Hello,

We supply robotics kits to schools, clubs and small labs, who build their own machines on them. We'd like you to design a tracked robot chassis kit: a small tank-style base that drives, steers and carries whatever the customer bolts on top. We expect to sell 3,000 a year. It's a mid-priced product. Cost matters, but it must feel solid.

It has to carry 5 kg on the level and turn on the spot with that load. It should also survive being set down hard on both tracks, which you can take as 2.5 g. Unladen, it should reach 0.3 m/s on the level, climb a carpeted 25 degree ramp and pass over things 15 mm high between its tracks. It's used indoors on dry floors, carpet and rubber mats.

To fit our storage trays it must stay within 340 x 260 x 140 mm, and pupils carry it, so keep it under 1.7 kg ready to run. On top we need a clear flat area of at least 130 x 100 mm that takes M3 screws in many positions.

The basic kit goes out without battery and electronics, but please design them in as a matching set. It should run for an hour on a charge at an average of 22 W. Our charger gives 12.6 V at 1 A through a 5.5 x 2.1 mm barrel plug and suits three lithium-ion cells in series. Our controllers need 5 V at 2 A and connect by a 14-way ribbon cable with a 2 x 7 plug at 2.54 mm pitch.

Customers build and repair the kit with ordinary hand tools. A damaged track must be repairable without buying a whole new one.

The maker we have in mind has a general shop with machining, printing, welding and sheet work, and regular suppliers for castings, rubber, extrusions, mouldings, pressings, wire parts, circuit boards and catalogue items.

Kind regards

The designer's answer:

**What the load, the ramp and the turn ask**

I allow 1.5 kg for the robot, so it weighs 6.5 kg laden.

- Set down at 2.5 g: 6.5 x 9.81 x 2.5 = 159 N. Over six road wheels that is 27 N each. I take 40 N for uneven sharing.
- Turn on the spot: the tracks scrub sideways over a ground run of 175 mm. At a friction of 0.7 the moment is 0.7 x 64 N x 0.175 / 4 = 1.95 N m. With track centres 188 mm apart, each track must pull 10.4 N.
- Ramp, unladen: 1.5 x 9.81 x sin 25° = 6.2 N, or 3.1 N a track. The turn sizes the drives, not the ramp.

**Layout and running gear**

1. **Two gearmotors end to end across the rear.** Each drives one track, so unequal speeds steer. A single motor with steering clutches would need more made parts. Motors one behind the other would put the two sprockets on different axes and make the sides unlike. End to end they take 2 x 51.8 = 103.6 mm of the 136 mm between the sides, and the 32 mm between their backs take the solder tabs and leads. The tracks bring the width to 230 mm.

2. **Gearing for torque.** The sprocket has 17 teeth at a 9.65 mm pitch, a pitch radius of 26.3 mm. The turn needs 10.4 N x 0.0263 m = 0.27 N m. The 12 V, 34:1 gearmotor is rated at 0.29 N m and runs free at 150 rpm, or 0.41 m/s. A gearbox of twice the speed would give about half the torque and fail the turn.

3. **Five free wheels a side, 38 mm across.** Three stand on the ground, one is the front idler and one carries the upper run. The middle axle lies 24.5 mm up. The side reaches 7 mm below it, which leaves 17.5 mm of clearance. A 30 mm wheel would leave 13.5 mm and fail the 15 mm target.

4. **M6 axles in single shear.** The wheel's middle is 24 mm outside the hull: 40 N x 24 mm = 960 N mm, or 90 MPa in an M6 thread core. An M4 would see 316 MPa, with nothing left in an ordinary class 4.8 screw. The 6 mm bearing, 25 mm sleeve and 2 mm side leave 7 mm of an M6 x 40. An ISO 7040 lock nut is up to 8 mm high, so a 6 mm DIN 985 must replace it.

5. **Linked tracks, not rubber belts.** A belt is scrap once it is cut. Here 68 nylon links a side hang on steel pins, and any one can be replaced. Two rows of horns 11 mm apart guide the 10 mm wheels.

6. **Tension from two slots, without springs.** The upper roller slides up and sets 7.6 mm of track; the idler slides 2.5 mm forward and sets 4.2 mm more. Together that exceeds one link, so every track length has a setting. A sprung arm would add a pivot and a spring on each side.

7. **Sprocket of two flat discs.** The discs stand 18 mm apart on pillars, and their teeth enter the link outside the horns. A turned hub carries them on the 4 mm shaft. The gearbox bush alone supports the sprocket, whose middle is 23.5 mm beyond the end of the boss. An outboard bearing would need a bracket around the track, so the wear stays open.

**A body that holds ten axles in line**

8. **One folded hull in 2 mm 5052-H32.** Bonnet, sides and deck flanges are one blank. A moulded tub would need the kit's largest tool for 3,000 a year. Separate side plates would need brackets and more screws. Grille, tail plate and floor plate tie the sides together. Each is 0.2 mm short at each side so that it slides in, and its screws draw the gap shut.

9. **A heel behind the rear road wheel.** A slot lies above this axle, so the side keeps its depth behind it to carry the load past the slot's end.

10. **A separate slotted deck.** It measures 176 x 136 mm, with 3.2 mm slots for M3. Four screws release it to reach the battery and plugs. Its rear edge lies 42.5 mm behind the tracks' ground run, and 5 kg centred there would tip the robot at rest: 5 x 42.5 = 213 kg mm, against less than 1.5 x 83.5 = 125 kg mm from the robot itself. So behind the rear axle the deck only roofs the motors and ties the sides. It has no slots there, and three pillars 10 mm high stop loads in front of it. To make up the area, the deck reaches 24.5 mm ahead of the hull's flanges. 5 kg set down at 2.5 g on that edge give 123 N x 24.5 mm / 91 mm³ = 33 MPa at the flanges. The front slots leave 48 mm of the width, and there it is 123 N x 11 mm / 32 mm³ = 42 MPa. Bending across the 98 mm between the flanges is still to be worked out.

11. **A black collar under each pair of motor screws.** An M3 x 6 passes collar and side and enters the gearbox by 2 mm. Without the collar it would enter by 4 mm, through the 3 mm end plate and into the gears.

**Power and wiring**

12. **Three 18650 cells, 11.1 V and 2.2 Ah.** Two motors at 2 A and the 5 V supply (10 W / 11.1 V = 0.9 A) draw 5 A. With both motors stalled at 4.5 A it is 10 A, which the pack can sustain. The pack stands in a folded holder on the right side, 6.5 mm below the deck, so that screw ends and nuts have room.

13. **One driver board on the floor plate.** It carries two H-bridges, a small microcontroller, the 5 V converter, the fuses and the 14-way header. A sudden start could use all the tracks' grip, about 0.7 g. A 5 kg load 60 mm long, against the deck's stops and with its middle 150 mm above the deck, tips the robot at about 0.17 g. So the microcontroller stands between header and bridges and takes 0.5 s from rest to full speed, and as long back: 0.41 / 0.5 = 0.8 m/s², or 0.08 g. The controller's ribbon rises through the deck's left opening. Motor leads are tied to the cans, and the tail's four wires run under the battery strap.

**How each family is made**

- Hull, deck, cross plates, collars, battery holder: laser-cut, folded where needed, anodised. Clinch-nut holes in flanges and tabs are drilled after folding.
- Sprocket discs: stamped. At 12,000 a year, one symmetrical shape repays a die.
- Hubs: turned, with two milled flats.
- Wheels, sleeves and links: injection moulded. The wheel's bearing seat is bored afterwards, because a moulded bore varies too much for a press fit of 0.08 mm.
- Track pins: cut from wire, headed, knurled and zinc plated.
- Driver board: etched, placed, soldered and programmed.
- Bought: gearmotors, 626 bearings, screws, nuts, pillars, spacers, battery, switch, jack and connectors.

**Building it**

1. Screw in the motors with their collars. Push each hub on until the shaft meets the bore's floor, then tighten its set screw on the flat.
2. Build the discs, spacer and pillars onto each hub.
3. Fit the board to the floor plate, and switch and jack to the tail plate. Screw in the three cross plates.
4. Fit the wheels, with the idlers at the rear of their slots. Tighten the nuts to 1.4 N m above their running torque.
5. Wrap the pinned strips of links round the wheels. Close each with a pin ahead of the idler, where a drift reaches both ends. Raise the roller and clamp it.
6. Screw in the holder, strap in the battery and wires, and plug in. Screw the three stops to the deck, and close it.

To repair a track, bring the bad link ahead of the idler, slacken the roller and drive out the pin on each side of it. Where the hull's side lies beside the track, the 3 mm between them leave no room for the drift.

**Check against the brief**

- Size: met, about 306 x 230 x 134 mm with the idler forward and the deck's stops included.
- Mass under 1.7 kg: met on estimate. My budget was 1,305 g; the pieces add up to about 1,500 g, still to be weighed.
- 5 kg at 2.5 g: to be tested. I estimate 150 MPa at the slot above the rear wheel, against a typical yield of 193 but a guaranteed 159. A full-power start on carpet with 5 kg is worse, at about 172 MPa, so the slot must be shortened or the side thickened. A 60 mm load against the stops puts 123 N x 53.5 / 83.5 / 2 = 39 N on each rear wheel before the robot's own weight, so the landing must be worked out above 40 N.
- Turn with 5 kg: to be tested. 0.27 of 0.29 N m leaves little for track drag. With equal wheel loads, on average 58 mm from the middle and not 44, it is 0.36 N m, so a stronger gearmotor is needed.
- 0.3 m/s unladen: met at the pack's nominal 11.1 V, where the free speed is about 0.38 m/s and drag may take 0.17 N m a side. Near the end of a charge, at 9 V, it is 0.31 m/s before track drag, so that is to be tested, and the stronger gearmotor must run faster too.
- 25° ramp: torque met (0.08 N m a side). Grip needs a friction of 0.47 and is to be tested. On smooth hard floors I expect slip near 15°.
- 15 mm clearance: met, 17.5 mm.
- Equipment area: met; 133 x 113 mm is clear ahead of the stops and between the deck's screw heads. A controller's ribbon rises inside this area, and leaves about 104 mm of the width if it is held against the hull's flange under its opening.
- One hour at 22 W: to be tested. A full pack gives 24.4 Wh / 22 W = 1.1 h, but the blocking diode in the charging inlet ends the charge a little early and takes most of that margin, so larger cells are needed.
- Charger and controller plugs: met in size. The controllers' pin order must still be asked of the buyer. 5 V at 2 A: to be tested. Ten of the header's 14 pins carry signals, so two are left for the supply and two for its return, all at their full rating of 1 A.
- Hand tools and track repair: met, if clinch nuts, bearings and strips of links are pressed together and the leads soldered before packing.
- Cost: not costed; it needs quotes at 3,000 a year.

Weak spots, all still open:

- The gearbox bush carries the whole sprocket. Its wear must be worked out, or an outboard bearing added.
- A set screw alone passes the torque from shaft to hub. Its hold at stall, 0.93 N m now and more with the stronger gearmotor, must be worked out; an M4 would hold more.
- Nylon sleeves creep under the nuts, so these need checking. If the clamping fades, the sleeves must be aluminium.
- A 2.5 g landing on one pair of wheels would bend the sides. They need stiffening at the axles, unless the buyer, still to be asked, rules such landings out.
- Heavy loads belong over the deck's front half. Further back the robot tips sooner, and so does a tall load. That could drop 5 kg on a pupil, so the stops keep loads within the tracks' ground run, and the driver board ramps every start, stop and reversal that the controller asks for. The instructions allow a 5 kg load's middle at most 150 mm above the deck, and no load on feet that reaches back over the stops. They also keep a 5 kg load off ramps: at that height and against the stops, it tips the robot on a slope of about 10°. The basic kit, sold without this board, states the same limits and the 0.5 s ramp for the customer's own. The ramp's program is still to be written. Before release it must be tested with the tallest 5 kg load we allow, against the stops and at the deck's front edge, and also by switching off at full speed, which no ramp softens.

design.py (build123d, millimetres) builds the pieces and their assembly, and ends with product, the parts list, where each made piece names the folder of its shop programs. Its other words: bodies: what moves as one, the first standing still; joins: how the copies of a body hold; joints: a tree, each at 0 in the pose drawn; holds_by: the pair that keeps a setting, or hand, or load; flexible: thin and springy; loops: pins that close a linkage; rolls: how it runs on the floor; cables: drawn only; order: each copy with the way it comes from, and how far; show: about six seconds of the product at work; along: threaded on before the wire is fixed; in_place: wound, tied or threaded where it sits; carries: the load of its use; yearly: how many are made in a year; spec: the ratings, loads, sizes and flows of such a product; drives: what moves each axis; tools: tool points with their payload. Part 1 of 2:

FILE: design.py
"""Tracked robot tank chassis: a folded aluminium hull, two gearmotors, two link tracks on ten free wheels.

x points forward from the middle road wheel, y to the robot's left, z up from the floor.
"""
from functools import cache
from itertools import cycle
from math import acos, atan2, cos, degrees, dist, hypot, pi, radians, sin, sqrt, tan

from build123d import *


SIDES = RIGHT, LEFT = -1, 1
LOW = (Align.CENTER, Align.CENTER, Align.MIN)
HIGH = (Align.CENTER, Align.CENTER, Align.MAX)

# Sheet: plates, sprocket discs and motor collars are anodised 5052
SHEET = 2
BEND_R = 2
BEND_OUT = BEND_R + SHEET
SLOT_W = 3.2  # equipment slots take M3
M3, M3_CLEAR = 3, 3.4
M4 = 4
M6, M6_CLEAR = 6, 6.4
CLINCH_HOLE = 4.2  # for an M3 self-clinching nut

# Track link: x runs from its own pin to the next, z points out of the loop
PITCH = 9.65
TRACK_W = 42
TRACK_Y = 94
KNUCKLE_R = 1.7
LANE_EDGES = (2.6, 8, 12.4, 16.8)  # nine interleaved knuckles
HINGE_PLAY = 0.3
SPINE_X = (KNUCKLE_R + HINGE_PLAY, 3.9)
WEB_TOP = 0.3
RIB_TOP, RIB_HALF, RIB_CREST = 3.8, 15.5, 1.3
GUSSET_Y, GUSSET_W, GUSSET_TOE = (1.9, 7.3, 13.1), 1, 7
HORN_Y, HORN_H = 5.5, 6.5
HORN_BASE, HORN_TIP = (4.4, 2.3), (2.8, 1.3)
DIMPLE_D, DIMPLE_DEPTH = 2.2, 0.3
WINDOW_X = 6.1  # where a sprocket tooth enters, between the spine and the next link's knuckle
PIN_SEAT, PIN_BORE = 1.3, 1.4  # of the link's own pin, and of the next link's
PIN_D, PIN_L = 1.2, 41.6
KNURL_D, KNURL_L = 1.5, 3.2
# The taut track pulls each pin to the far wall of both bores that it lies in, and the pins are then one pitch apart
SEAT_X, BORE_X = (PIN_SEAT - PIN_D) / 2, PITCH - (PIN_BORE - PIN_D) / 2
LINK_BORES = ((SEAT_X, PIN_SEAT), (BORE_X, PIN_BORE))
PIN_LEAD = 0.25  # at both mouths of the seat
LINKS = 68
HINGE_RANGE = (-95, 46)  # backward and inward from straight
LIFT_RANGE = (-36, 0)  # of a link that lies on the sprocket

# Free wheel, on a 626 bearing (6 x 19 x 6) and an M6 axle screw
WHEEL_R, WHEEL_W, WHEEL_WALL = 19, 10, 2.6
BEARING_D, BEARING_W, INNER_RING_D, OUTER_RING_BORE = 19, 6, 10.2, 16.6
SEAT_DEPTH, SEAT_GRIP, SEAT_LEAD = 4, 0.08, 0.4
SLEEVE_D = 11
NOSE_D, SLEEVE_BORE = 9, 6.2
WHEEL_PLAY = 0.4
AXLE_L = 40
DRAFT = 0.6

# Sprocket
TEETH = 17
SPROCKET_R = PITCH / 2 / sin(pi / TEETH)
ROOT_R, TIP_R = 24, 27
TOOTH_ROOT_W, TOOTH_TIP_W = 3.8, 2.8
WINDOW_R, WINDOW_CHORD = 19, 10
PILLAR_R, PILLAR_L, PILLAR_AF = 13.2, 18, 4.7
PILLAR_ANGLES = (0, 120, 240)
SPROCKET_TURN = 16  # a pillar, and the tooth beyond it, point so far above forward
TOOTH_ANGLE = 360 / TEETH
FIRST_TOOTH = 9  # the tooth that has just entered the track
DISC_Y = (TRACK_Y - PILLAR_L / 2 - SHEET, TRACK_Y + PILLAR_L / 2)
HUB_D, HUB_L, HUB_EDGE = 11, 10, 0.4
HUB_CHAMFER = 1.2  # clears the heads of the motor screws
STEM_D, STEM_AF, STEM_PLAY = 8, 6.5, 0.15
STEM_L = PILLAR_L + 2 * SHEET - 0.5  # ends short of the outer face: the centre screw clamps disc, spacer and disc on the hub's shoulder
SPACER_BORE = 8.2
HUB_THREAD_L, SET_SCREW_AT = 9, 3.5
SET_SCREW_L, CENTRE_SCREW_L, WASHER_T = 4, 8, 0.8

# Gearmotor 25GA-370
GEARBOX_D, GEARBOX_L, CAN_D, CAN_L = 25, 21, 24.4, 30.8
BOSS_D, BOSS_L, BOSS_CLEAR = 7, 2.5, 7.2
SHAFT_D, SHAFT_L, FLAT_AF, FLAT_L = 4, 12, 3.5, 8
MOTOR_L = GEARBOX_L + CAN_L
MOTOR_HOLES, END_PLATE = 17, 3  # the screws enter the end plate by 2 mm only, as the gears lie behind it
SHAFT_INSIDE = 8
TAB_SPAN, TAB_L = 17, 4
CAP_L, CRIMP_AT, CRIMP_R, CRIMP_ANGLE = 1.5, 5.5, 1.8, 38  # the can's end cap, and the four stakes that stop its magnets
FACE_SCREW_SPAN, FACE_SCREW_D = 18, 4.2  # the two countersunk screws that close the gearbox

# Axles (x, z)
WRAP_R = hypot(WHEEL_R + KNUCKLE_R, PITCH / 2)  # the pins' circle where the track wraps a wheel
REAR = (-83.5, RIB_TOP + WRAP_R)
MIDDLE = (0, RIB_TOP + KNUCKLE_R + WHEEL_R)
FRONT = (91.5, RIB_TOP + WRAP_R)
IDLER = (120.5, 59)
SPROCKET = (-115.5, 63)
# Two slots tension the track. The roller's sets 7.6 mm of it and the idler's 4.2: together more than a link, so that every length has a setting.
# A new track has the idler at the rear end of its slot, and may grow by 5.6 mm before a link comes out.
ROLLER_X, ROLLER_SLOT = -17, (69, 98)
IDLER_TRAVEL = 2.5  # forward; this slot lies under the sleeve and the nut

# Hull: bonnet, both sides and both deck flanges are one blank
HULL_Y = 70
INNER_Y = HULL_Y - SHEET
FOLD_Y = HULL_Y - BEND_OUT
DECK_Z = 122
FLANGE_X, FLANGE_Y = (-127, 25.5), 49
BONNET_Z = 94
BONNET_X, BONNET_FOLD_X, BONNET_EDGE_Y = (34, 101), (46, 97), 59
BELLY_Z = 29.5
LOBE_R, NOSE_R = 7, 10
HEEL_X, HEEL_Z, HEEL_R = -100, REAR[1] - LOBE_R, 10  # behind the rear road wheel the side keeps its lobe's depth, and carries that axle past the slot above it
SIDE_WINDOWS = (  # corners and their radius
    ([(-73, 55.5), (-30.5, 55.5), (-24, 73), (-66.5, 73)], 3),
    ([(-13, 55.5), (48.5, 55.5), (55, 73), (-6.5, 73)], 3),
    ([(-2, 98), (21, 98), (4, 111.5), (-23, 111.5)], 1.5),
)
SIDE_SLOTS = ((-101, -64, 35, 5.5), (-92, -62, 91.5, 5.5))  # from x, to x, z, width
SPARE_HOLE, EAR_HOLE = (-45.5, 90), (-125, 115)

# Along an axle
WHEEL_Y = TRACK_Y - WHEEL_W / 2
BEARING_Y = WHEEL_Y + WHEEL_W - SEAT_DEPTH
SLEEVE_L = BEARING_Y - HULL_Y
HUB_BORE_L = INNER_Y + SHAFT_L - (DISC_Y[0] - HUB_L)  # the shaft's end meets the bore's flat floor, which sets the sprocket in line with the wheels

# Slots as (from, to, place): ALONG run in x at that y, ACROSS run in y at that x
DECK_X = (-126, 50)
LOAD_STOPS = [(-86, y) for y in (-42, 0, 42)]  # posts that keep loads within the tracks' ground run; behind them the deck only roofs the motors
DECK_SCREW_X, DECK_SCREW_Y = (-114, 12), 60
EDGE_SLOTS = [(x0, x1, s * DECK_SCREW_Y) for x0, x1 in ((-80, -52), (-45, 1)) for s in SIDES]
DECK_ALONG = EDGE_SLOTS + [
    (-80, -60, -33), (-45, 5, -33), (-32, -10, -46.5), (-80, -62, 9), (-80, -64, 14.5),
    (-23, -6, 13.5), (-15, 5, 8), (-23, -11, 1), *[(-76, -61, y) for y in (-18.5, -13, 29.5, 35, 54.5)]]
DECK_ACROSS = [(-46, 46, -55.5), (-47, -3, 15), (3, 47, 15), (-47, -3, 39), (3, 47, 39), (-26, -5, -8.5)]
DECK_OPENINGS = ((-38.5, 0, 21, 36), (-22, 46, 36, 14))  # x, y, length, width
PAYLOAD_AT = (-10, 0)  # the full 5 kg stand near the middle of the tracks' ground run, where the robot tips only at 33 degrees or 0.64 g if their middle lies at the deck's top, and at about 0.3 g if it lies 150 mm higher
BONNET_ACROSS = [(y0, y1, x) for x in (55, 83) for y0, y1 in ((-56, -9), (9, 56))] + [(-59, -26, 95.5), (-19, 19, 95.5), (26, 59, 95.5)]

# Grille, tail and floor: plates with a folded tab at each end; u runs across, v up the plate
TAB_PLAY = 0.2  # at each side, for the scatter of the bends; the screws draw it shut
TAB_Y = INNER_Y - TAB_PLAY
TAB_U = TAB_Y - BEND_OUT
TAB_DEPTH, TAB_HOLE_DEPTH = 13, 8
VENT_V = (-7.7, 0, 7.7)
GRILLE_VENTS, LAMP_U, LAMP_D = (38, 42.5, 38), 51.5, 13  # vents by their half lengths
GRILLE_AT, GRILLE_SLOPE = (109.8, 79), 45
GRILLE_V, GRILLE_SCREW_V = (-15, 14), (-7, 5)
GRILLE_TIP, GRILLE_TIP_U, GRILLE_BROW, GRILLE_BROW_U = -22, 47, 17, 37
TAIL_AT, TAIL_SLOPE = (-154.5, 61), 168
TAIL_VENTS, TAIL_HOLE_U, TAIL_HOLE_D = (39.5, 45, 39.5), 54, 8.2  # the hole takes an M8 panel socket
TAIL_V, TAIL_SCREW_V = (-12, 16.5), (-6.5, 11)
FLOOR_Z, FLOOR_X = 37.5, (24, 88)
FLOOR_SCREW_X = (69.5, 82)
FLOOR_SLOT_X, FLOOR_SLOT_Y = (34, 77), ((-56, -38), (-27, 27), (38, 56))

# Battery, switch and driver board: the kit is sold without them, but needs them to run
MOTOR_WIRE, SUPPLY_WIRE = 1.4, 1.8  # 22 and 18 AWG
TIE_W, TIE_T, TIE_AT = 2.5, 1, MOTOR_L - 6

# Battery holder, screwed to the right side: a front wall, and behind it a back wall, a rear wall, two tabs and a shelf
BATTERY_SIZE, BATTERY_GAP = (69, 19, 55), 6.5  # three 18650 side by side; the gap takes the nuts and screw ends under the deck's slots
HOLDER_X, HOLDER_Y, HOLDER_TOP, HOLDER_FACE_W = (SPARE_HOLE[0] - TAB_HOLE_DEPTH, 20), -25, 119.5, 22
HOLDER_MID, HOLDER_HALF, HOLDER_DEPTH = sum(HOLDER_X) / 2, (HOLDER_X[1] - HOLDER_X[0]) / 2, HOLDER_Y + INNER_Y
HOLDER_Z, HOLDER_BRACE = (75, 95), 14  # it lies between the lower side windows and the upper one
HOLDER_SCREWS = [SPARE_HOLE, (HOLDER_X[1] - TAB_HOLE_DEPTH, 84)]
BATTERY_TOP = DECK_Z - BATTERY_GAP
SHELF_Z, SHELF_W, SHELF_DEPTH = BATTERY_TOP - BATTERY_SIZE[2] - SHEET, 24, BATTERY_SIZE[1] + SHEET
STRAP_W, STRAP_T = 20, 1.5
LOOM_Z = (78, 80, 82, 84)  # where the strap holds the tail's four wires on the back wall

# On the tail plate, as (u, v): the main switch at the right, the charging socket at the left
SWITCH_AT, SWITCH_CUT = (TAIL_HOLE_U - 0.5, sum(TAIL_V) / 2), (12.9, 19.2)
SWITCH_DEPTH, SWITCH_TAB_V, SWITCH_TAB_L = 11, 3.5, 6.1
SWITCH_TAB, RECEPTACLE_SIZE, RECEPTACLE_FLAG = (4.8, 0.8), (13, 3.4, 8.5), 9.5
RECEPTACLE_AT = SWITCH_DEPTH + 0.5
JACK_AT, JACK_D, JACK_THREAD_L, JACK_L, JACK_TAB_U = (-TAIL_HOLE_U, 0), 8, 8, 13, 2.5

# Driver board, on the floor plate's slots
BOARD_T, BOARD_RIM, BOARD_CORNER, BOARD_HOLE_D, STANDOFF_L = 1.6, 4, 2, 3.2, 10
BOARD_HOLE_Y = (-41, 21, 54)
BOARD_HOLES = [(FLOOR_SLOT_X[0], y) for y in BOARD_HOLE_Y] + [(FLOOR_SLOT_X[1], y) for y in BOARD_HOLE_Y[::2]]
BOARD_X = (FLOOR_SLOT_X[0] - BOARD_RIM, FLOOR_SLOT_X[1] + BOARD_RIM)
BOARD_Y = (-55, BOARD_HOLE_Y[-1] + BOARD_RIM)
BOARD_EAR = (19, BOARD_HOLE_Y[1])  # reaches out behind the bonnet with the controller's socket
BOARD_Z = FLOOR_Z + SHEET + STANDOFF_L
BOARD_TOP = BOARD_Z + BOARD_T
SOCKET_X, BATTERY_SOCKET_Y, MOTOR_SOCKET_Y = 36.5, -30, {RIGHT: -14, LEFT: 6}
CHARGE_SOCKET_AT, CONTROLLER_SOCKET_AT = (44, -49.5), (25, 36)
XT30 = {"size": (5.2, 10.2), "base": 3, "pitch": 5, "pin": 1.6, "hole": 1.8, "plug": 11}
JST_VH = {"size": (7.5, 7.86), "base": 3.2, "pitch": 3.96, "pin": 1.5, "hole": 1.7, "plug": 13}
JST_XH = {"size": (4.8, 7.4), "base": 2, "pitch": 2.5, "pin": 0.8, "hole": 1, "plug": 8}
IDC = {"size": (8.9, 25.4), "base": 2.5, "height": 9, "wall": 1.2, "key": 4.5, "pitch": 2.54, "rows": 7, "pin": 0.8, "hole": 1}
SWITCH_PAD_X, SWITCH_PAD_Y, WIRE_HOLE_D = (52.6, 57.4), -41, 1.25
SCREW_L = 6


# ---------------------------------------------------------------- the track's path

def around(centre, radius, angle):
    return centre[0] + radius * cos(angle), centre[1] + radius * sin(angle)


def track_pins(roller_z, turn):
    """Pin centres from the sprocket over the top and back along the ground, with the sprocket turned so far forward; and the track that is left over."""
    wheels = [(SPROCKET, SPROCKET_R), ((ROLLER_X, roller_z), WRAP_R), (IDLER, WRAP_R), (FRONT, WRAP_R), (REAR, WRAP_R)]
    pairs = list(zip(wheels, wheels[1:] + wheels[:1]))
    leaves = [atan2(b[1] - a[1], b[0] - a[0]) + acos((ra - rb) / dist(a, b)) for (a, ra), (b, rb) in pairs]
    legs = [(a, ra, meets, angle, ra * ((meets - angle) % (2 * pi)), dist(around(a, ra, angle), around(b, rb, angle)))
            for ((a, ra), (b, rb)), meets, angle in zip(pairs, leaves[-1:] + leaves, leaves)]
    length = sum(arc + run for *_, arc, run in legs)

    def point(way):
        for centre, radius, meets, angle, arc, run in cycle(legs):
            if way < arc:
                return around(centre, radius, meets - way / radius)
            if way < arc + run:
                return around(around(centre, radius, angle), way - arc, angle - pi / 2)
            way -= arc + run

    lead = atan2(WINDOW_X - PITCH / 2, SPROCKET_R * cos(pi / TEETH))  # the window lies ahead of its link's middle
    first = radians(SPROCKET_TURN + (FIRST_TOOTH + 0.5) * TOOTH_ANGLE - turn) + lead
    ways = [SPROCKET_R * ((leaves[-1] - first) % (2 * pi))]
    for _ in range(LINKS):
        way = ways[-1]
        for _ in range(5):  # a link is a chord of the path
            way += PITCH - dist(point(way), point(ways[-1]))
        ways.append(way)
    return [point(way) for way in ways[:-1]], ways[-1] - ways[0] - length


@cache
def taut(turn=0):
    """The roller's height that takes up what is left over, and the pins there."""
    z = ROLLER_SLOT[1]
    for _ in range(7):
        pins, slack = track_pins(z, turn)
        z += 2 * slack
    return z, pins


def headings(pins):
    return [degrees(atan2(b[1] - a[1], b[0] - a[0])) for a, b in zip(pins, pins[1:] + pins[:1])]


def folds(pins):
    """How far each link is folded inward from the one before it."""
    ways = headings(pins)
    return [(before - way + 180) % 360 - 180 for before, way in zip(ways[-1:] + ways, ways)]


ROLLER = (ROLLER_X, min(taut()[0], taut(TOOTH_ANGLE / 2)[0]))
PINS = taut()[1]
HEADINGS, FOLDS = headings(PINS), folds(PINS)
WHEELS = {"rear road wheel": REAR, "middle road wheel": MIDDLE, "front road wheel": FRONT, "idler": IDLER, "roller": ROLLER}


# ---------------------------------------------------------------- sketches

def rounded(corners):
    """A polygon of (x, y, corner radius)."""
    with BuildSketch() as polygon:
        with BuildLine():
            Polyline([corner[:2] for corner in corners], close=True)
        make_face()
        for x, y, radius in corners:
            if radius:
                fillet(polygon.vertices().sort_by_distance((x, y, 0))[0], radius)
    return polygon.sketch


def slots(along=(), across=()):
    with BuildSketch() as cut:
        for start, end, y in along:
            with Locations(((start + end) / 2, y)):
                SlotOverall(end - start, SLOT_W)
        for start, end, x in across:
            with Locations((x, (start + end) / 2)):
                SlotOverall(end - start, SLOT_W, rotation=90)
    return cut.sketch


def bend_section():
    """A quarter bend about the origin, from +x to +y."""
    with BuildSketch() as section:
        Circle(BEND_OUT)
        Circle(BEND_R, mode=Mode.SUBTRACT)
        Rectangle(BEND_OUT, BEND_OUT, align=(Align.MIN, Align.MIN), mode=Mode.INTERSECT)
    return section.sketch


def plate_plane(at, slope):
    """The outer face of a cross plate whose normal is slope degrees above +x."""
    normal = (cos(radians(slope)), 0, sin(radians(slope)))
    return Plane((at[0], 0, at[1]), x_dir=(0, 1 if normal[0] > 0 else -1, 0), z_dir=normal)


GRILLE = plate_plane(GRILLE_AT, GRILLE_SLOPE)
TAIL = plate_plane(TAIL_AT, TAIL_SLOPE)
FLOOR = Plane((0, 0, FLOOR_Z), x_dir=(0, 1, 0), z_dir=(0, 0, -1))
HOLDER = Plane((HOLDER_MID, HOLDER_Y, 0), x_dir=(-1, 0, 0), z_dir=(0, 1, 0))
TAB_SCREWS = [(p.X, p.Z) for plane, places in ((GRILLE, GRILLE_SCREW_V), (TAIL, TAIL_SCREW_V), (FLOOR, FLOOR_SCREW_X))
              for p in (plane.from_local_coords((0, v, -TAB_HOLE_DEPTH)) for v in places)]
MOTOR_SCREWS = [(SPROCKET[0], SPROCKET[1] + s * MOTOR_HOLES / 2) for s in (-1, 1)]
DECK_SCREWS = [(x, s * DECK_SCREW_Y) for s in SIDES for x in DECK_SCREW_X]


@cache
def side_sketch():
    """One side of the hull, as (x, z), up to where its two folds begin."""
    top, shoulder = DECK_Z - BEND_OUT, BONNET_Z - BEND_OUT
    outline = [
        (FLANGE_X[0], top, 0), (FLANGE_X[0], top - 0.5, 0), (-131.5, 114, 3), (-127.5, 109.5, 4),  # rear ear
        (-105, 109.5, 10), (-97.5, 105.5, 3), (-99.5, 100.4, 3),  # rear notch
        (-152, 87.5, 5), (-159, 47.5, 4), (-130, 36, 20),  # tail
        (HEEL_X, HEEL_Z, HEEL_R), (REAR[0], HEEL_Z, 0),  # heel
        (REAR[0], 19.5, 0), (-46, BELLY_Z, 20), (-28, BELLY_Z, 20), (MIDDLE[0], 18.5, 0), (28, BELLY_Z, 20),
        (66, BELLY_Z, 10), (92.8, 16, LOBE_R), (144, IDLER[1] + NOSE_R, NOSE_R), (119, IDLER[1] + NOSE_R, 2),  # front lobe and nose
        (BONNET_FOLD_X[1], shoulder - 0.5, 0), (BONNET_FOLD_X[1], shoulder, 0), (BONNET_FOLD_X[0], shoulder, 0),
        (BONNET_FOLD_X[0], shoulder - 2, 0.9), (BONNET_FOLD_X[0] - 2, shoulder - 2, 0.9),  # bend relief
        (BONNET_FOLD_X[0] - 2, shoulder + 1.5, 2), (12, 112.5, 3), (FLANGE_X[1], top - 0.5, 0), (FLANGE_X[1], top, 0)]
    with BuildSketch() as side:
        add(rounded(outline))
        with Locations(REAR, MIDDLE):
            Circle(LOBE_R)
        for corners, radius in SIDE_WINDOWS:
            add(rounded([(x, z, radius) for x, z in corners]), mode=Mode.SUBTRACT)
        for start, end, z, width in SIDE_SLOTS:
            with Locations(((start + end) / 2, z)):
                RectangleRounded(end - start, width, 1.5, mode=Mode.SUBTRACT)
        with Locations((ROLLER_X, sum(ROLLER_SLOT) / 2)):
            RectangleRounded(M6_CLEAR, ROLLER_SLOT[1] - ROLLER_SLOT[0], 2, mode=Mode.SUBTRACT)
        with Locations((IDLER[0] + IDLER_TRAVEL / 2, IDLER[1])):
            SlotCenterToCenter(IDLER_TRAVEL, M6_CLEAR, mode=Mode.SUBTRACT)
        with Locations(REAR, MIDDLE, FRONT):
            Circle(M6_CLEAR / 2, mode=Mode.SUBTRACT)
        with Locations(SPROCKET):
            Circle(BOSS_CLEAR / 2, mode=Mode.SUBTRACT)
        with Locations(*MOTOR_SCREWS, *TAB_SCREWS, *HOLDER_SCREWS):
            Circle(M3_CLEAR / 2, mode=Mode.SUBTRACT)
    return side.sketch


@cache
def bonnet_sketch():
    half = [(BONNET_X[0], BONNET_EDGE_Y, 5), (BONNET_FOLD_X[0], FOLD_Y - 1, 0), (BONNET_FOLD_X[0], FOLD_Y, 0),
            (BONNET_FOLD_X[1], FOLD_Y, 0), (BONNET_FOLD_X[1], FOLD_Y - 0.5, 0), (BONNET_X[1], BONNET_EDGE_Y, 5)]
    with BuildSketch() as bonnet:
        add(rounded([(x, -y, r) for x, y, r in half] + half[::-1]))
        add(slots(across=BONNET_ACROSS), mode=Mode.SUBTRACT)
    return bonnet.sketch


@cache
def flange_sketch():
    """The left deck flange; its slots lie under those of the deck."""
    with BuildSketch() as flange:
        add(rounded([(FLANGE_X[0], FLANGE_Y, 2), (FLANGE_X[1], FLANGE_Y, 2), (FLANGE_X[1], FOLD_Y, 0), (FLANGE_X[0], FOLD_Y, 0)]))
        add(slots(along=EDGE_SLOTS), mode=Mode.SUBTRACT)
    return flange.sketch


@cache
def deck_sketch():
    with BuildSketch() as deck:
        with Locations((sum(DECK_X) / 2, 0)):
            RectangleRounded(DECK_X[1] - DECK_X[0], 2 * INNER_Y, 2)
        add(slots(DECK_ALONG, DECK_ACROSS), mode=Mode.SUBTRACT)
        for x, y, length, width in DECK_OPENINGS:
            with Locations((x, y)):
                RectangleRounded(length, width, 5, mode=Mode.SUBTRACT)
        with Locations(*DECK_SCREWS, *LOAD_STOPS):
            Circle(M3_CLEAR / 2, mode=Mode.SUBTRACT)
    return deck.sketch


def vented(outline, vents, holes, hole_d):
    with BuildSketch() as face:
        add(outline)
        add(slots(along=[(-half, half, v) for half, v in zip(vents, VENT_V)]), mode=Mode.SUBTRACT)
        with Locations(*holes):
            Circle(hole_d / 2, mode=Mode.SUBTRACT)
    return face.sketch


def between_tabs(span):
    return rounded([(-TAB_U, span[0], 0), (TAB_U, span[0], 0), (TAB_U, span[1], 0), (-TAB_U, span[1], 0)])


@cache
def grille_sketch():
    low, high = GRILLE_V
    half = [(GRILLE_TIP_U, low, 10), (TAB_U, low, 0), (TAB_U, high, 0), (GRILLE_BROW_U + 2, high, 1.5), (GRILLE_BROW_U - 1, GRILLE_BROW, 1.5)]
    return vented(rounded([(0, GRILLE_TIP, 5)] + half + [(-u, v, r) for u, v, r in half[::-1]]), GRILLE_VENTS, [(-LAMP_U, 0), (LAMP_U, 0)], LAMP_D)


@cache
def tail_sketch():
    with BuildSketch() as tail:
        add(vented(between_tabs(TAIL_V), TAIL_VENTS, [JACK_AT], TAIL_HOLE_D))
        with Locations(SWITCH_AT):
            Rectangle(*SWITCH_CUT, mode=Mode.SUBTRACT)
    return tail.sketch


@cache
def floor_sketch():
    with BuildSketch() as floor:
        add(between_tabs(FLOOR_X))
        add(slots(along=[(y0, y1, x) for x in FLOOR_SLOT_X for y0, y1 in FLOOR_SLOT_Y]), mode=Mode.SUBTRACT)
    return floor.sketch


def tab_sketch(span):
    """The flat of a tab, as (distance from the end of its bend, v)."""
    reach = TAB_DEPTH - BEND_OUT
    return rounded([(0, span[0], 0), (reach, span[0], 3), (reach, span[1], 3), (0, span[1], 0)])


def holder_back_sketch():
    """The holder's back wall between its three bends, as (rearward from its middle, z)."""
    (low, high), u, w, foot = HOLDER_Z, HOLDER_HALF - BEND_OUT, SHELF_W / 2, SHELF_Z + BEND_OUT
    return rounded([(-u, low, 0), (-w, low, 2), (-w, foot, 0), (w, foot, 0), (w, low, 2), (u, low, 0), (u, high, 0),
                    (HOLDER_BRACE - u, high, 3), (2 - u, HOLDER_TOP, 1), (-u, HOLDER_TOP, 0)])


def holder_end_sketch(front):
    """An end wall between its two bends, as (distance from the back wall's bend, z)."""
    (low, high), reach, face = HOLDER_Z, HOLDER_DEPTH - 2 * BEND_OUT, HOLDER_FACE_W - BEND_OUT
    top = [(face, high, 2), (face, HOLDER_TOP, 2), (0, HOLDER_TOP, 0)] if front else [(0, high, 0)]
    return rounded([(0, low, 0), (reach, low, 0), (reach, high, 0), *top])


def shelf_sketch():
    """The shelf, as (rearward from its middle, distance from the end of its bend)."""
    w, reach = SHELF_W / 2, SHELF_DEPTH - BEND_OUT
    return rounded([(-w, 0, 0), (w, 0, 0), (w, reach, 2), (-w, reach, 2)])


def board_sketch():
    (x0, x1), (y0, y1), (ear_x, ear_y) = BOARD_X, BOARD_Y, BOARD_EAR
    return rounded([(x, y, BOARD_CORNER) for x, y in ((x0, y0), (x1, y0), (x1, y1), (ear_x, y1), (ear_x, ear_y), (x0, ear_y))])


def stem_sketch(play=0):
    """The hub's stem: round, with two flats that drive the discs."""
    with BuildSketch() as stem:
        Circle((STEM_D + play) / 2)
        Rectangle(STEM_AF + play, 2 * STEM_D, mode=Mode.INTERSECT)
    return stem.sketch


@cache
def disc_sketch():
    root_x = sqrt(ROOT_R ** 2 - (TOOTH_ROOT_W / 2) ** 2)
    tooth = rounded([(root_x - 1, -TOOTH_ROOT_W / 2, 0), (root_x, -TOOTH_ROOT_W / 2, 0), (TIP_R, -TOOTH_TIP_W / 2, 1),
                     (TIP_R, TOOTH_TIP_W / 2, 1), (root_x, TOOTH_ROOT_W / 2, 0), (root_x - 1, TOOTH_ROOT_W / 2, 0)])
    with BuildSketch() as window:
        Circle(WINDOW_R)
        with Locations((-WINDOW_CHORD, 0)):
            Rectangle(WINDOW_R, 2 * WINDOW_R, align=(Align.MAX, Align.CENTER), mode=Mode.INTERSECT)
        fillet([v for v in window.vertices() if abs(v.Y) > 1], 2)
    with BuildSketch() as disc:
        Circle(ROOT_R)
        with PolarLocations(0, TEETH):
            add(tooth)
        with PolarLocations(0, len(PILLAR_ANGLES)):
            add(window.sketch, mode=Mode.SUBTRACT)
        with PolarLocations(PILLAR_R, len(PILLAR_ANGLES)):
            Circle(M3_CLEAR / 2, mode=Mode.SUBTRACT)
        add(stem_sketch(STEM_PLAY), mode=Mode.SUBTRACT)
    return disc.sketch


def turned(profile):
    """A solid of revolution about z, from (radius, z) corners."""
    with BuildPart() as solid:
        with BuildSketch(Plane.XZ):
            with BuildLine():
                Polyline(profile, close=True)
            make_face()
        revolve(axis=Axis.Z)
    return solid.part


# ---------------------------------------------------------------- made pieces

def make_hull():
    with BuildPart() as hull:
        extrude(Plane.XZ.offset(-INNER_Y) * side_sketch(), SHEET, dir=(0, 1, 0))
        for (start, end), top in ((BONNET_FOLD_X, BONNET_Z), (FLANGE_X, DECK_Z)):
            extrude(Plane((start, FOLD_Y, top - BEND_OUT), (0, 1, 0), (1, 0, 0)) * bend_section(), end - start, dir=(1, 0, 0))
        extrude(Plane.XY.offset(DECK_Z) * flange_sketch(), SHEET, dir=(0, 0, -1))
        with Locations(Location((EAR_HOLE[0], HULL_Y, EAR_HOLE[1]), (-90, 0, 0))):
            Hole(M3_CLEAR / 2, SHEET)  # so near the fold that it is drilled after bending
        mirror(about=Plane.XZ)
        extrude(Plane.XY.offset(BONNET_Z) * bonnet_sketch(), SHEET, dir=(0, 0, -1))
        with Locations(*[(x, y, DECK_Z) for x, y in DECK_SCREWS]):
            Hole(CLINCH_HOLE / 2, SHEET)
    return hull.part


def make_deck():
    with BuildPart() as deck:
        extrude(deck_sketch(), SHEET, dir=(0, 0, 1))
    return deck.part


def cross_plate(face, span, screws):
    """A plate under z = 0, with a tab folded back at each end and drilled for two clinch nuts."""
    with BuildPart() as plate:
        extrude(Plane((TAB_U, span[1], -BEND_OUT), (1, 0, 0), (0, -1, 0)) * bend_section(), span[1] - span[0], dir=(0, -1, 0))
        extrude(Plane((TAB_Y, 0, -BEND_OUT), (0, 0, -1), (1, 0, 0)) * tab_sketch(span), SHEET, dir=(-1, 0, 0))
        with Locations(*[Location((TAB_Y, v, -TAB_HOLE_DEPTH), (0, 90, 0)) for v in screws]):
            Hole(CLINCH_HOLE / 2, SHEET)
        mirror(about=Plane.YZ)
        extrude(face, SHEET, dir=(0, 0, -1))
    return plate.part


def make_grille():
    return cross_plate(grille_sketch(), GRILLE_V, GRILLE_SCREW_V)


def make_tail_plate():
    return cross_plate(tail_sketch(), TAIL_V, TAIL_SCREW_V)


def make_floor_plate():
    return cross_plate(floor_sketch(), FLOOR_X, FLOOR_SCREW_X)


def make_battery_holder():
    """z = 0 is the outer face of the back wall; x points rearward and y up."""
    (low, high), u = HOLDER_Z, HOLDER_HALF - BEND_OUT
    with BuildPart() as holder:
        for way, top in ((-1, HOLDER_TOP), (1, high)):  # front, rear
            bend = Plane((way * u, low, -BEND_OUT), (way, 0, 0), (0, -way, 0))
            extrude(bend * bend_section(), top - low, dir=(0, 1, 0))
            extrude(Plane((way * HOLDER_HALF, 0, -BEND_OUT), (0, 0, -1), (1, 0, 0)) * holder_end_sketch(way < 0), SHEET, dir=(-way, 0, 0))
            bend = Plane((way * u, low, BEND_OUT - HOLDER_DEPTH), (way, 0, 0), (0, way, 0))
            extrude(bend * bend_section(), high - low, dir=(0, 1, 0))
            extrude(Plane((way * u, 0, -HOLDER_DEPTH), (-way, 0, 0), (0, 0, -way)) * tab_sketch(HOLDER_Z), SHEET, dir=(0, 0, 1))
        with Locations(*[Location((HOLDER_MID - x, z, -HOLDER_DEPTH), (180, 0, 0)) for x, z in HOLDER_SCREWS]):
            Hole(CLINCH_HOLE / 2, SHEET)
        extrude(holder_back_sketch(), SHEET, dir=(0, 0, -1))
        extrude(Plane((-SHELF_W / 2, SHELF_Z + BEND_OUT, -BEND_OUT), (0, 0, 1), (1, 0, 0)) * bend_section(), SHELF_W, dir=(1, 0, 0))
        extrude(Plane((0, SHELF_Z, -BEND_OUT), (1, 0, 0), (0, 1, 0)) * shelf_sketch(), SHEET, dir=(0, 1, 0))
    return holder.part


@cache
def collar_sketch():
    with BuildSketch() as collar:  # the face of a 25GA gearbox: 7 mm pilot, two M3 at 17 mm
        Circle(GEARBOX_D / 2)
        Circle(BOSS_CLEAR / 2, mode=Mode.SUBTRACT)
        with GridLocations(MOTOR_HOLES, 0, 2, 1):
            Circle(M3_CLEAR / 2, mode=Mode.SUBTRACT)
    return collar.sketch


def make_motor_collar():
    with BuildPart() as collar:
        extrude(collar_sketch(), SHEET, dir=(0, 0, 1))
    return collar.part


def make_sprocket_disc():
    with BuildPart() as disc:
        extrude(disc_sketch(), SHEET, dir=(0, 0, 1))
    return disc.part


def make_hub():
    """z = 0 is the shoulder on which the inner disc bears."""
    r, stem, edge = HUB_D / 2, STEM_D / 2, HUB_EDGE
    with BuildPart() as hub:
        add(turned([(0, -HUB_L), (r - HUB_CHAMFER, -HUB_L), (r, HUB_CHAMFER - HUB_L), (r, 0), (stem, 0), (stem, STEM_L - edge), (stem - edge, STEM_L), (0, STEM_L)]))
        with GridLocations(STEM_AF + STEM_D, 0, 2, 1):
            Box(STEM_D, 2 * STEM_D, STEM_L, align=LOW, mode=Mode.SUBTRACT)
        with Locations((0, 0, -HUB_L)):  # for the gearmotor's 4 mm shaft, with a flat floor
            Cylinder(SHAFT_D / 2, HUB_BORE_L, align=LOW, mode=Mode.SUBTRACT)
        with Locations((0, 0, STEM_L)):  # tapped M4
            Cylinder(M4 / 2, HUB_THREAD_L, align=HIGH, mode=Mode.SUBTRACT)
        with Locations(Location((0, 0, SET_SCREW_AT - HUB_L), (0, 90, 0))):  # tapped M3
            Cylinder(M3 / 2, HUB_D, align=LOW, mode=Mode.SUBTRACT)
    return hub.part


def make_wheel(bored=True):
    """z = 0 is the back. The seat of the 626 bearing is bored after moulding."""
    lean, seat_r, seat_z = tan(radians(DRAFT)), (BEARING_D - SEAT_GRIP) / 2, WHEEL_W - SEAT_DEPTH
    hole_r, relief_r = NOSE_D / 2 + WHEEL_PLAY, OUTER_RING_BORE / 2 + 0.2
    hub_r, rim_r, web_z = seat_r + WHEEL_WALL - 0.4, WHEEL_R - WHEEL_WALL, WHEEL_W - WHEEL_WALL
    seat = [(seat_r + SEAT_LEAD, WHEEL_W), (seat_r, WHEEL_W - SEAT_LEAD), (seat_r, seat_z)] if bored else [(seat_r - 0.2, WHEEL_W), (seat_r - 0.3, seat_z)]
    with BuildPart() as wheel:
        add(turned([
            (hole_r, 0), (hub_r - web_z * lean, 0), (hub_r, web_z),  # the back is cored out to an even wall
            (rim_r, web_z), (rim_r + web_z * lean, 0), (WHEEL_R, 0), (WHEEL_R - WHEEL_W * lean, WHEEL_W),
            *seat, (relief_r, seat_z), (relief_r - 0.1, WHEEL_WALL), (hole_r + 0.05, WHEEL_WALL)]))
        circles = wheel.edges().filter_by(GeomType.CIRCLE)
        fillet([e for e in circles if abs(e.center().Z - web_z) < 0.01 or abs(e.radius - relief_r + 0.1) < 0.01], 1)
        fillet([e for e in wheel.edges().filter_by(GeomType.CIRCLE) if e.radius > rim_r + 1 and e.center().Z > web_z], 0.5)
    return wheel.part


def make_sleeve():
    """Its nose bears on the inner ring alone, and its shoulder keeps the wheel on the bearing. The nut takes 1.4 N m: 35 MPa on the nose."""
    lean, shoulder = tan(radians(DRAFT)), WHEEL_Y - WHEEL_PLAY - HULL_Y
    with BuildPart() as sleeve:
        add(turned([(SLEEVE_BORE / 2 + SLEEVE_L * lean, 0), (SLEEVE_D / 2 + shoulder * lean, 0), (SLEEVE_D / 2, shoulder),
                    (NOSE_D / 2 + 0.1, shoulder), (NOSE_D / 2, SLEEVE_L), (SLEEVE_BORE / 2, SLEEVE_L)]))
    return sleeve.part


def lane_sketch(pin_x, tail_x):
    """A knuckle about pin_x and the web that runs from it to tail_x, as (x, z)."""
    with BuildSketch() as lane:
        with Locations((pin_x, 0)):
            Circle(KNUCKLE_R)
        with Locations(((pin_x + tail_x) / 2, (WEB_TOP - KNUCKLE_R) / 2)):
            Rectangle(abs(tail_x - pin_x), WEB_TOP + KNUCKLE_R)
    return lane.sketch


def make_track_link():
    edges, gap = (0, *LANE_EDGES, TRACK_W / 2 + HINGE_PLAY / 2), HINGE_PLAY / 2
    web_end, spine_mid, spine_w = PITCH - SPINE_X[0], sum(SPINE_X) / 2, SPINE_X[1] - SPINE_X[0]
    lanes = ((0, web_end), (PITCH, SPINE_X[0]), (0, SPINE_X[1]), (PITCH, SPINE_X[0]), (0, web_end))  # the short one leaves the tooth's window
    with BuildPart() as link:
        for (pin_x, tail_x), y0, y1 in zip(lanes, edges, edges[1:]):
            start = y0 + gap if y0 else 0
            extrude(Plane.XZ.offset(-start) * lane_sketch(pin_x, tail_x), y1 - gap - start, dir=(0, 1, 0))
        with Locations((spine_mid, 0, 0)):
            Box(spine_w, TRACK_W / 2, 2 * KNUCKLE_R, align=(Align.CENTER, Align.MIN, Align.CENTER))
        for y in GUSSET_Y:
            gusset = rounded([(spine_mid, 0, 0), (GUSSET_TOE, 0, 0), (GUSSET_TOE, WEB_TOP, 0), (spine_mid + RIB_CREST / 2, RIB_TOP - 0.3, 0), (spine_mid, RIB_TOP - 0.3, 0)])
            extrude(Plane.XZ.offset(GUSSET_W / 2 - y) * gusset, GUSSET_W, dir=(0, 1, 0))
        for z, size in ((-KNUCKLE_R, HORN_BASE), (-KNUCKLE_R - HORN_H, HORN_TIP)):  # guide horn
            with BuildSketch(Plane((WINDOW_X, HORN_Y + HORN_BASE[1] / 2, z))):
                Rectangle(*size)
        loft()
        with Locations((WINDOW_X - 1, (LANE_EDGES[-1] + TRACK_W / 2) / 2, -KNUCKLE_R)):
            Cylinder(DIMPLE_D / 2, DIMPLE_DEPTH, align=LOW, mode=Mode.SUBTRACT)
        mirror(about=Plane.XZ)
        for z, width, half in ((KNUCKLE_R, spine_w, RIB_HALF), (RIB_TOP, RIB_CREST, RIB_HALF - 1.5)):  # cross rib
            with BuildSketch(Plane((spine_mid, 0, z))):
                Rectangle(width, 2 * half)
        loft()
        for x, bore in LINK_BORES:
            with Locations((x, 0, 0)):
                Cylinder(bore / 2, TRACK_W, rotation=(90, 0, 0), mode=Mode.SUBTRACT)
        with Locations(*[Location((SEAT_X, s * TRACK_W / 2, 0), (-90 * s, 0, 0)) for s in SIDES]):
            Cone(PIN_SEAT / 2, PIN_SEAT / 2 + PIN_LEAD, PIN_LEAD, align=HIGH, mode=Mode.SUBTRACT)
    return link.part


PIN_PROFILE = [(0, -PIN_L / 2), (PIN_D / 2 - 0.2, -PIN_L / 2), (PIN_D / 2, 0.4 - PIN_L / 2), (PIN_D / 2, PIN_L / 2 - KNURL_L - 0.4),
               (KNURL_D / 2, PIN_L / 2 - KNURL_L), (KNURL_D / 2, PIN_L / 2), (0, PIN_L / 2)]


def make_track_pin():
    """The knurled end grips the link's outer knuckle; the rest runs free."""
    with BuildPart() as pin:
        add(turned(PIN_PROFILE))
    return pin.part


def make_driver_board():
    with BuildPart() as board:
        with BuildSketch():
            add(board_sketch())
            with Locations(*BOARD_HOLES):
                Circle(BOARD_HOLE_D / 2, mode=Mode.SUBTRACT)
            for kind, at in ((XT30, (SOCKET_X, BATTERY_SOCKET_Y)), *[(JST_VH, (SOCKET_X, y)) for y in MOTOR_SOCKET_Y.values()], (JST_XH, CHARGE_SOCKET_AT)):
                with Locations(at), GridLocations(0, kind["pitch"], 1, 2):
                    Circle(kind["hole"] / 2, mode=Mode.SUBTRACT)
            with Locations(CONTROLLER_SOCKET_AT), GridLocations(IDC["pitch"], IDC["pitch"], 2, IDC["rows"]):
                Circle(IDC["hole"] / 2, mode=Mode.SUBTRACT)
            with Locations(*[(x, SWITCH_PAD_Y) for x in SWITCH_PAD_X]):
                Circle(WIRE_HOLE_D / 2, mode=Mode.SUBTRACT)
        extrude(amount=BOARD_T)
    return board.part


# ---------------------------------------------------------------- bought pieces

def cross_screw(d, length, head_d, head_h, rim_h):
    with BuildPart() as screw:
        with BuildSketch(Plane.XZ):
            with BuildLine():
                Polyline((0, head_h), (0, -length), (0.4 * d, -length), (d / 2, 0.1 * d - length), (d / 2, 0), (head_d / 2, 0), (head_d / 2, rim_h))
                TangentArc((0, head_h), (head_d / 2, rim_h), tangent=(1, 0))
            make_face()
        revolve(axis=Axis.Z)
        wing = rounded([(-0.45 * d, head_h, 0), (-0.12 * d, 0.25 * head_h, 0), (0.12 * d, 0.25 * head_h, 0), (0.45 * d, head_h, 0)])
        for plane in (Plane.XZ, Plane.YZ):
            extrude(plane * wing, 0.1 * d, both=True, mode=Mode.SUBTRACT)
    return screw.part


def make_axle_screw():
    return cross_screw(M6, AXLE_L, 12.4, 3.7, 0.9)


def make_body_screw():
    return cross_screw(M3, SCREW_L, 6.9, 1.9, 0.4)


def make_pan_screw():
    return cross_screw(M3, SCREW_L, 5.6, 2.4, 1.2)


def make_centre_screw():
    return cross_screw(M4, CENTRE_SCREW_L, 8, 3.1, 1.5)


def make_centre_washer():
    return turned([(2.15, 0), (4.5, 0), (4.5, WASHER_T), (2.15, WASHER_T)])


def make_set_screw():
    with BuildPart() as screw:
        add(turned([(0, 0), (M3 / 2, 0), (M3 / 2, 0.4 - SET_SCREW_L), (1, -SET_SCREW_L), (0, -SET_SCREW_L)]))
        with BuildSketch():
            RegularPolygon(0.75, 6, major_radius=False)
        extrude(amount=-1.5, mode=Mode.SUBTRACT)
    return screw.part


def make_lock_nut():
    with BuildPart() as nut:
        with BuildSketch():
            RegularPolygon(5, 6, major_radius=False)
        extrude(amount=7)
        add(turned([(3, 0), (5, 0), (5.8, 0.5), (5.8, 4.7), (4.8, 5.2), (4.7, 6.4), (4.1, 7), (3, 7)]), mode=Mode.INTERSECT)
    return nut.part


def make_clinch_nut():
    """z = 0 is the sheet's face."""
    return turned([(M3 / 2, -0.9), (CLINCH_HOLE / 2, -0.9), (CLINCH_HOLE / 2, 0), (3.15, 0), (3.15, 1.5), (M3 / 2, 1.5)])


def hex_pillar(length):
    with BuildPart() as pillar:
        with BuildSketch():
            RegularPolygon(PILLAR_AF / 2, 6, major_radius=False)
            Circle(M3 / 2, mode=Mode.SUBTRACT)
        extrude(amount=length)
    return pillar.part


def make_pillar():
    return hex_pillar(PILLAR_L)


def make_disc_spacer():
    return turned([(SPACER_BORE / 2, 0), (HUB_D / 2, 0), (HUB_D / 2, PILLAR_L), (SPACER_BORE / 2, PILLAR_L)])


def make_standoff():
    return hex_pillar(STANDOFF_L)


def make_inner_ring():
    return turned([(M6 / 2, 0), (INNER_RING_D / 2, 0), (INNER_RING_D / 2, BEARING_W), (M6 / 2, BEARING_W)])


def make_outer_ring():
    """With its two shields, which lie 0.4 under the faces."""
    r, lip, shield, w = BEARING_D / 2, OUTER_RING_BORE / 2, INNER_RING_D / 2 + 0.05, BEARING_W
    return turned([(shield, 0.4), (lip, 0.4), (lip, 0), (r - 0.3, 0), (r, 0.3), (r, w - 0.3), (r - 0.3, w), (lip, w), (lip, w - 0.4), (shield, w - 0.4)])


def make_gearmotor():
    """z = 0 is the mounting face."""
    with BuildPart() as motor:
        add(turned([(0, -MOTOR_L - 1.8), (3.2, -MOTOR_L - 1.8), (3.2, -MOTOR_L), (CAN_D / 2 - 0.5, -MOTOR_L), (CAN_D / 2, 0.5 - MOTOR_L),
                    (CAN_D / 2, -GEARBOX_L), (GEARBOX_D / 2, -GEARBOX_L), (GEARBOX_D / 2, 0), (BOSS_D / 2, 0), (BOSS_D / 2, BOSS_L),
                    (SHAFT_D / 2 + 0.02, BOSS_L), (SHAFT_D / 2 + 0.02, -SHAFT_INSIDE), (0, -SHAFT_INSIDE)]))
        with Locations((0, 0, -END_PLATE), (0, 0, END_PLATE - GEARBOX_L)):  # seams of the gearbox's end plates
            Torus(GEARBOX_D / 2, 0.2, mode=Mode.SUBTRACT)
        with Locations((0, 0, CAP_L - MOTOR_L)):  # seam of the can's end cap
            Torus(CAN_D / 2, 0.2, mode=Mode.SUBTRACT)
        for angle in (CRIMP_ANGLE, -CRIMP_ANGLE, 180 + CRIMP_ANGLE, 180 - CRIMP_ANGLE):  # half-round stakes in the can
            with BuildSketch(Plane.XZ.rotated((0, 0, angle)).offset(CAN_D / 2)):
                with Locations((0, -GEARBOX_L - CRIMP_AT)):
                    Circle(CRIMP_R)
                    Rectangle(2 * CRIMP_R, CRIMP_R, align=(Align.CENTER, Align.MIN), mode=Mode.INTERSECT)
            extrude(amount=-0.6, mode=Mode.SUBTRACT)
        with GridLocations(0, FACE_SCREW_SPAN, 1, 2):  # heads of the gearbox's screws, and their cross recesses
            Cylinder(FACE_SCREW_D / 2, 0.3, align=HIGH, mode=Mode.SUBTRACT)
            for turn in (45, 135):
                Box(2.8, 0.6, 1.2, rotation=(0, 0, turn), align=HIGH, mode=Mode.SUBTRACT)
        with GridLocations(MOTOR_HOLES, 0, 2, 1):
            Hole(M3 / 2, END_PLATE)
        with Locations((0, 0, -MOTOR_L)), GridLocations(TAB_SPAN, 0, 2, 1):  # solder tabs
            Box(2, 0.5, TAB_L, align=HIGH)
    return motor.part


def make_output_shaft():
    with BuildPart() as shaft:
        add(turned([(0, -SHAFT_INSIDE), (SHAFT_D / 2 - 0.01, -SHAFT_INSIDE), (SHAFT_D / 2 - 0.01, SHAFT_L - 0.3), (SHAFT_D / 2 - 0.3, SHAFT_L), (0, SHAFT_L)]))
        with Locations((FLAT_AF - SHAFT_D / 2, 0, SHAFT_L)):
            Box(SHAFT_D, SHAFT_D, FLAT_L, align=(Align.MIN, Align.CENTER, Align.MAX), mode=Mode.SUBTRACT)
    return shaft.part


def make_battery():
    with BuildPart() as battery:
        Box(*BATTERY_SIZE, align=HIGH)
        fillet(battery.edges(), BEND_R)
    return battery.part


def make_battery_strap():
    """Round the pack, the shelf and the back wall with its four wires; x is measured from the back wall's outer face."""
    loom = SUPPLY_WIRE + 0.2
    bundle = rounded([(-SHELF_DEPTH, SHELF_Z, 0), (0, SHELF_Z, BEND_OUT), (loom, LOOM_Z[0] - loom, 5), (loom, LOOM_Z[-1] + 2 * loom, 5),
                      (-SHEET, BATTERY_TOP, BEND_R), (-SHELF_DEPTH, BATTERY_TOP, BEND_R)])
    with BuildPart() as strap:
        extrude(offset(bundle, STRAP_T) - bundle, STRAP_W / 2, both=True)
    return strap.part

def make_switch():
    """A 21 x 15 rocker, switched on: a push on its upper end switches off. z = 0 is the panel's face."""
    with BuildPart() as switch:
        Box(15, 21, 2, align=LOW)
        Box(12.7, 19, SWITCH_DEPTH, align=HIGH)
        extrude(Plane.YZ * rounded([(-8.3, 2, 0), (8.3, 2, 0), (8.3, 5, 0), (0, 3.4, 0), (-8.3, 3, 0)]), 5, both=True)
        with Locations((0, 0, -SWITCH_DEPTH)), GridLocations(0, 2 * SWITCH_TAB_V, 1, 2):
            Box(*SWITCH_TAB, SWITCH_TAB_L, align=HIGH)
    return switch.part


def make_receptacle():
    """A flag receptacle: its wire leaves sideways, toward -x."""
    with BuildPart() as receptacle:
        with Locations((-RECEPTACLE_FLAG, 0, 0)):
            Box(*RECEPTACLE_SIZE, align=(Align.MIN, Align.CENTER, Align.MAX))
        Box(SWITCH_TAB[0], SWITCH_TAB[1] - 0.04, SWITCH_TAB_L, align=HIGH, mode=Mode.SUBTRACT)  # its contact springs press on the tab
    return receptacle.part


def make_charging_jack():
    """For a 5.5 x 2.1 barrel plug; z = 0 is the panel's face."""
    r = JACK_D / 2
    with BuildPart() as jack:
        add(turned([(0, 0), (1, 0), (1, -5), (2.8, -5), (2.8, 2), (5, 2), (5, 0), (r, 0), (r, -JACK_THREAD_L), (3.25, -JACK_THREAD_L), (3.25, -9), (0, -9)]))
        with Locations((0, 0, -JACK_L)), GridLocations(2 * JACK_TAB_U, 0, 2, 1):  # solder tabs
            Box(0.5, 2, JACK_L - 9, align=LOW)
    return jack.part


def make_jack_nut():
    with BuildPart() as nut:
        with BuildSketch():
            RegularPolygon(6.5, 6, major_radius=False, rotation=30)
        extrude(amount=4)
        add(turned([(JACK_D / 2, 0), (6.5, 0), (7.6, 0.8), (7.6, 3.2), (6.5, 4), (JACK_D / 2, 4)]), mode=Mode.INTERSECT)
    return nut.part


def make_cable_tie():
    """Round a motor's can and, on the +x side, its two leads."""
    with BuildSketch() as bundle:
        with BuildLine():
            CenterArc((0, 0), CAN_D / 2, 35, 290)
            Polyline(around((0, 0), CAN_D / 2, radians(35)), *[(CAN_D / 2 + MOTOR_WIRE + 0.2, s * (MOTOR_WIRE + 0.2)) for s in (1, -1)], around((0, 0), CAN_D / 2, radians(-35)))
        make_face()
    with BuildPart() as tie:
        extrude(offset(bundle.sketch, TIE_T) - bundle.sketch, TIE_W / 2, both=True)
        with Locations((0, CAN_D / 2 + TIE_T / 2, 0)):
            Box(4.5, 3.5, 4.5, align=(Align.CENTER, Align.MIN, Align.CENTER))
    return tie.part


def socket(kind):
    width, length = kind["size"]
    with BuildPart() as part:
        Box(width, length, kind["base"], align=LOW)
        with Locations((width / 2 + 0.5, 0, 0)):
            Box(1, length - 2, kind["base"] + 6, align=LOW)
        with Locations((0, 0, -3)), GridLocations(0, kind["pitch"], 1, 2):
            Cylinder(kind["pin"] / 2, kind["base"] + 9, align=LOW)
    return part.part


def plug(kind):
    width, length = kind["size"]
    with BuildPart() as part:
        Box(width - 0.2, length, kind["plug"], align=LOW)
        chamfer(part.edges().filter_by(Axis.Z).group_by(Axis.X)[0], 1)
        with GridLocations(0, kind["pitch"], 1, 2):
            Cylinder(kind["pin"] / 2, 6.5, align=LOW, mode=Mode.SUBTRACT)
    return part.part


def make_battery_socket():
    return socket(XT30)


def make_battery_plug():
    return plug(XT30)


def make_motor_socket():
    return socket(JST_VH)


def make_motor_plug():
    return plug(JST_VH)


def make_charge_socket():
    return socket(JST_XH)


def make_charge_plug():
    return plug(JST_XH)


def make_controller_socket():
    """A 14-way box header for a ribbon cable's IDC plug, keyed by the notch in its wall."""
    (width, length), wall = IDC["size"], IDC["wall"]
    with BuildPart() as part:
        Box(width, length, IDC["height"], align=LOW)
        with Locations((0, 0, IDC["base"])):
            Box(width - 2 * wall, length - 2 * wall, IDC["height"], align=LOW, mode=Mode.SUBTRACT)
            Box(width, IDC["key"], IDC["height"], align=(Align.MAX, Align.CENTER, Align.MIN), mode=Mode.SUBTRACT)
        with Locations((0, 0, -3)), GridLocations(IDC["pitch"], IDC["pitch"], 2, IDC["rows"]):
            Cylinder(IDC["pin"] / 2, IDC["height"] + 2.5, align=LOW)
    return part.part


# ---------------------------------------------------------------- places

def on_side(side, at, y, turn=0):
    """At (x, z), y out from the middle: z points outward, and x lies turn degrees above forward."""
    return Plane((at[0], side * y, at[1]), (cos(radians(turn)), 0, sin(radians(turn))), (0, side, 0)).location


def on_sprocket(side, y):
    return on_side(side, SPROCKET, y, SPROCKET_TURN)


OVER = Rot(180, 0, 0)
STATIONS = [(side, at) for side in SIDES for at in WHEELS.values()]
PILLARS = [Rot(0, 0, angle) * Pos(PILLAR_R, 0, 0) for angle in PILLAR_ANGLES]
DISC_FACE_Y = DISC_Y[1] + SHEET
SWITCH, JACK = TAIL.location * Pos(*SWITCH_AT), TAIL.location * Pos(*JACK_AT)

if __name__ == "__main__":
    disc, hub, collar, wheel, sleeve = make_sprocket_disc(), make_hub(), make_motor_collar(), make_wheel(), make_sleeve()
    link, pin, motor, shaft = make_track_link(), make_track_pin(), make_gearmotor(), make_output_shaft()
    axle_screw, body_screw, pan_screw, centre_screw = make_axle_screw(), make_body_screw(), make_pan_screw(), make_centre_screw()
    inner_ring, outer_ring, nut, washer = make_inner_ring(), make_outer_ring(), make_lock_nut(), make_centre_washer()
    pillar, standoff, set_screw, motor_socket, motor_plug = make_pillar(), make_standoff(), make_set_screw(), make_motor_socket(), make_motor_plug()
    clinch_nut, tie, receptacle, spacer = make_clinch_nut(), make_cable_tie(), make_receptacle(), make_disc_spacer()
    assembly = Compound(children=[
        Location() * make_hull(),  # Hull-1
        Pos(0, 0, DECK_Z) * make_deck(),  # Deck-1
        *[Pos(x, y, DECK_Z + SHEET) * standoff for x, y in LOAD_STOPS],  # Load stop
        *[Pos(x, y, DECK_Z) * OVER * pan_screw for x, y in LOAD_STOPS],  # Stop screw, thread lock
        GRILLE.location * make_grille(),  # Grille-1
        TAIL.location * make_tail_plate(),  # Tail plate-1
        FLOOR.location * make_floor_plate(),  # Floor plate-1
        *[Pos(x, y, DECK_Z + SHEET) * body_screw for x, y in DECK_SCREWS],  # Body screw, thread lock
        *[on_side(s, at, HULL_Y) * body_screw for s in SIDES for at in TAB_SCREWS],  # Body screw, thread lock
        *[on_side(RIGHT, at, HULL_Y) * body_screw for at in HOLDER_SCREWS],  # Body screw, thread lock
        *[Pos(x, y, DECK_Z - SHEET) * OVER * clinch_nut for x, y in DECK_SCREWS],  # Clinch nut
        *[on_side(s, at, TAB_Y - SHEET) * OVER * clinch_nut for s in SIDES for at in TAB_SCREWS],  # Clinch nut
        *[on_side(RIGHT, at, INNER_Y - SHEET) * OVER * clinch_nut for at in HOLDER_SCREWS],  # Clinch nut
        *[on_side(s, SPROCKET, INNER_Y, 90) * motor for s in SIDES],  # Gearmotor
        *[on_side(s, SPROCKET, INNER_Y - TIE_AT) * tie for s in SIDES],  # Cable tie
        *[on_sprocket(s, INNER_Y) * shaft for s in SIDES],  # Output shaft
        *[on_side(s, SPROCKET, HULL_Y, 90) * collar for s in SIDES],  # Motor collar
        *[on_side(s, at, HULL_Y + SHEET) * pan_screw for s in SIDES for at in MOTOR_SCREWS],  # Motor screw, thread lock
        *[on_sprocket(s, DISC_Y[0]) * hub for s in SIDES],  # Hub
        *[on_sprocket(s, DISC_Y[0] - HUB_L + SET_SCREW_AT) * Pos(FLAT_AF - SHAFT_D / 2 + SET_SCREW_L, 0, 0) * Rot(0, 90, 0) * set_screw for s in SIDES],  # Set screw, thread lock
        *[on_sprocket(s, y) * disc for s in SIDES for y in DISC_Y],  # Sprocket disc
        *[on_sprocket(s, DISC_Y[0] + SHEET) * spacer for s in SIDES],  # Disc spacer
        *[on_sprocket(s, DISC_Y[0] + SHEET) * place * pillar for s in SIDES for place in PILLARS],  # Pillar
        *[on_sprocket(s, y) * place * way * pan_screw for s in SIDES for y, way in ((DISC_Y[0], OVER), (DISC_FACE_Y, Pos())) for place in PILLARS],  # Pillar screw, thread lock
        *[on_sprocket(s, DISC_FACE_Y) * washer for s in SIDES],  # Centre washer
        *[on_sprocket(s, DISC_FACE_Y + WASHER_T) * centre_screw for s in SIDES],  # Centre screw, thread lock
        *[on_side(s, at, WHEEL_Y) * wheel for s, at in STATIONS],  # Wheel
        *[on_side(s, at, BEARING_Y) * outer_ring for s, at in STATIONS],  # Bearing outer ring
        *[on_side(s, at, BEARING_Y) * inner_ring for s, at in STATIONS],  # Bearing inner ring
        *[on_side(s, at, HULL_Y) * sleeve for s, at in STATIONS],  # Axle sleeve
        *[on_side(s, at, BEARING_Y + BEARING_W) * axle_screw for s, at in STATIONS],  # Axle screw
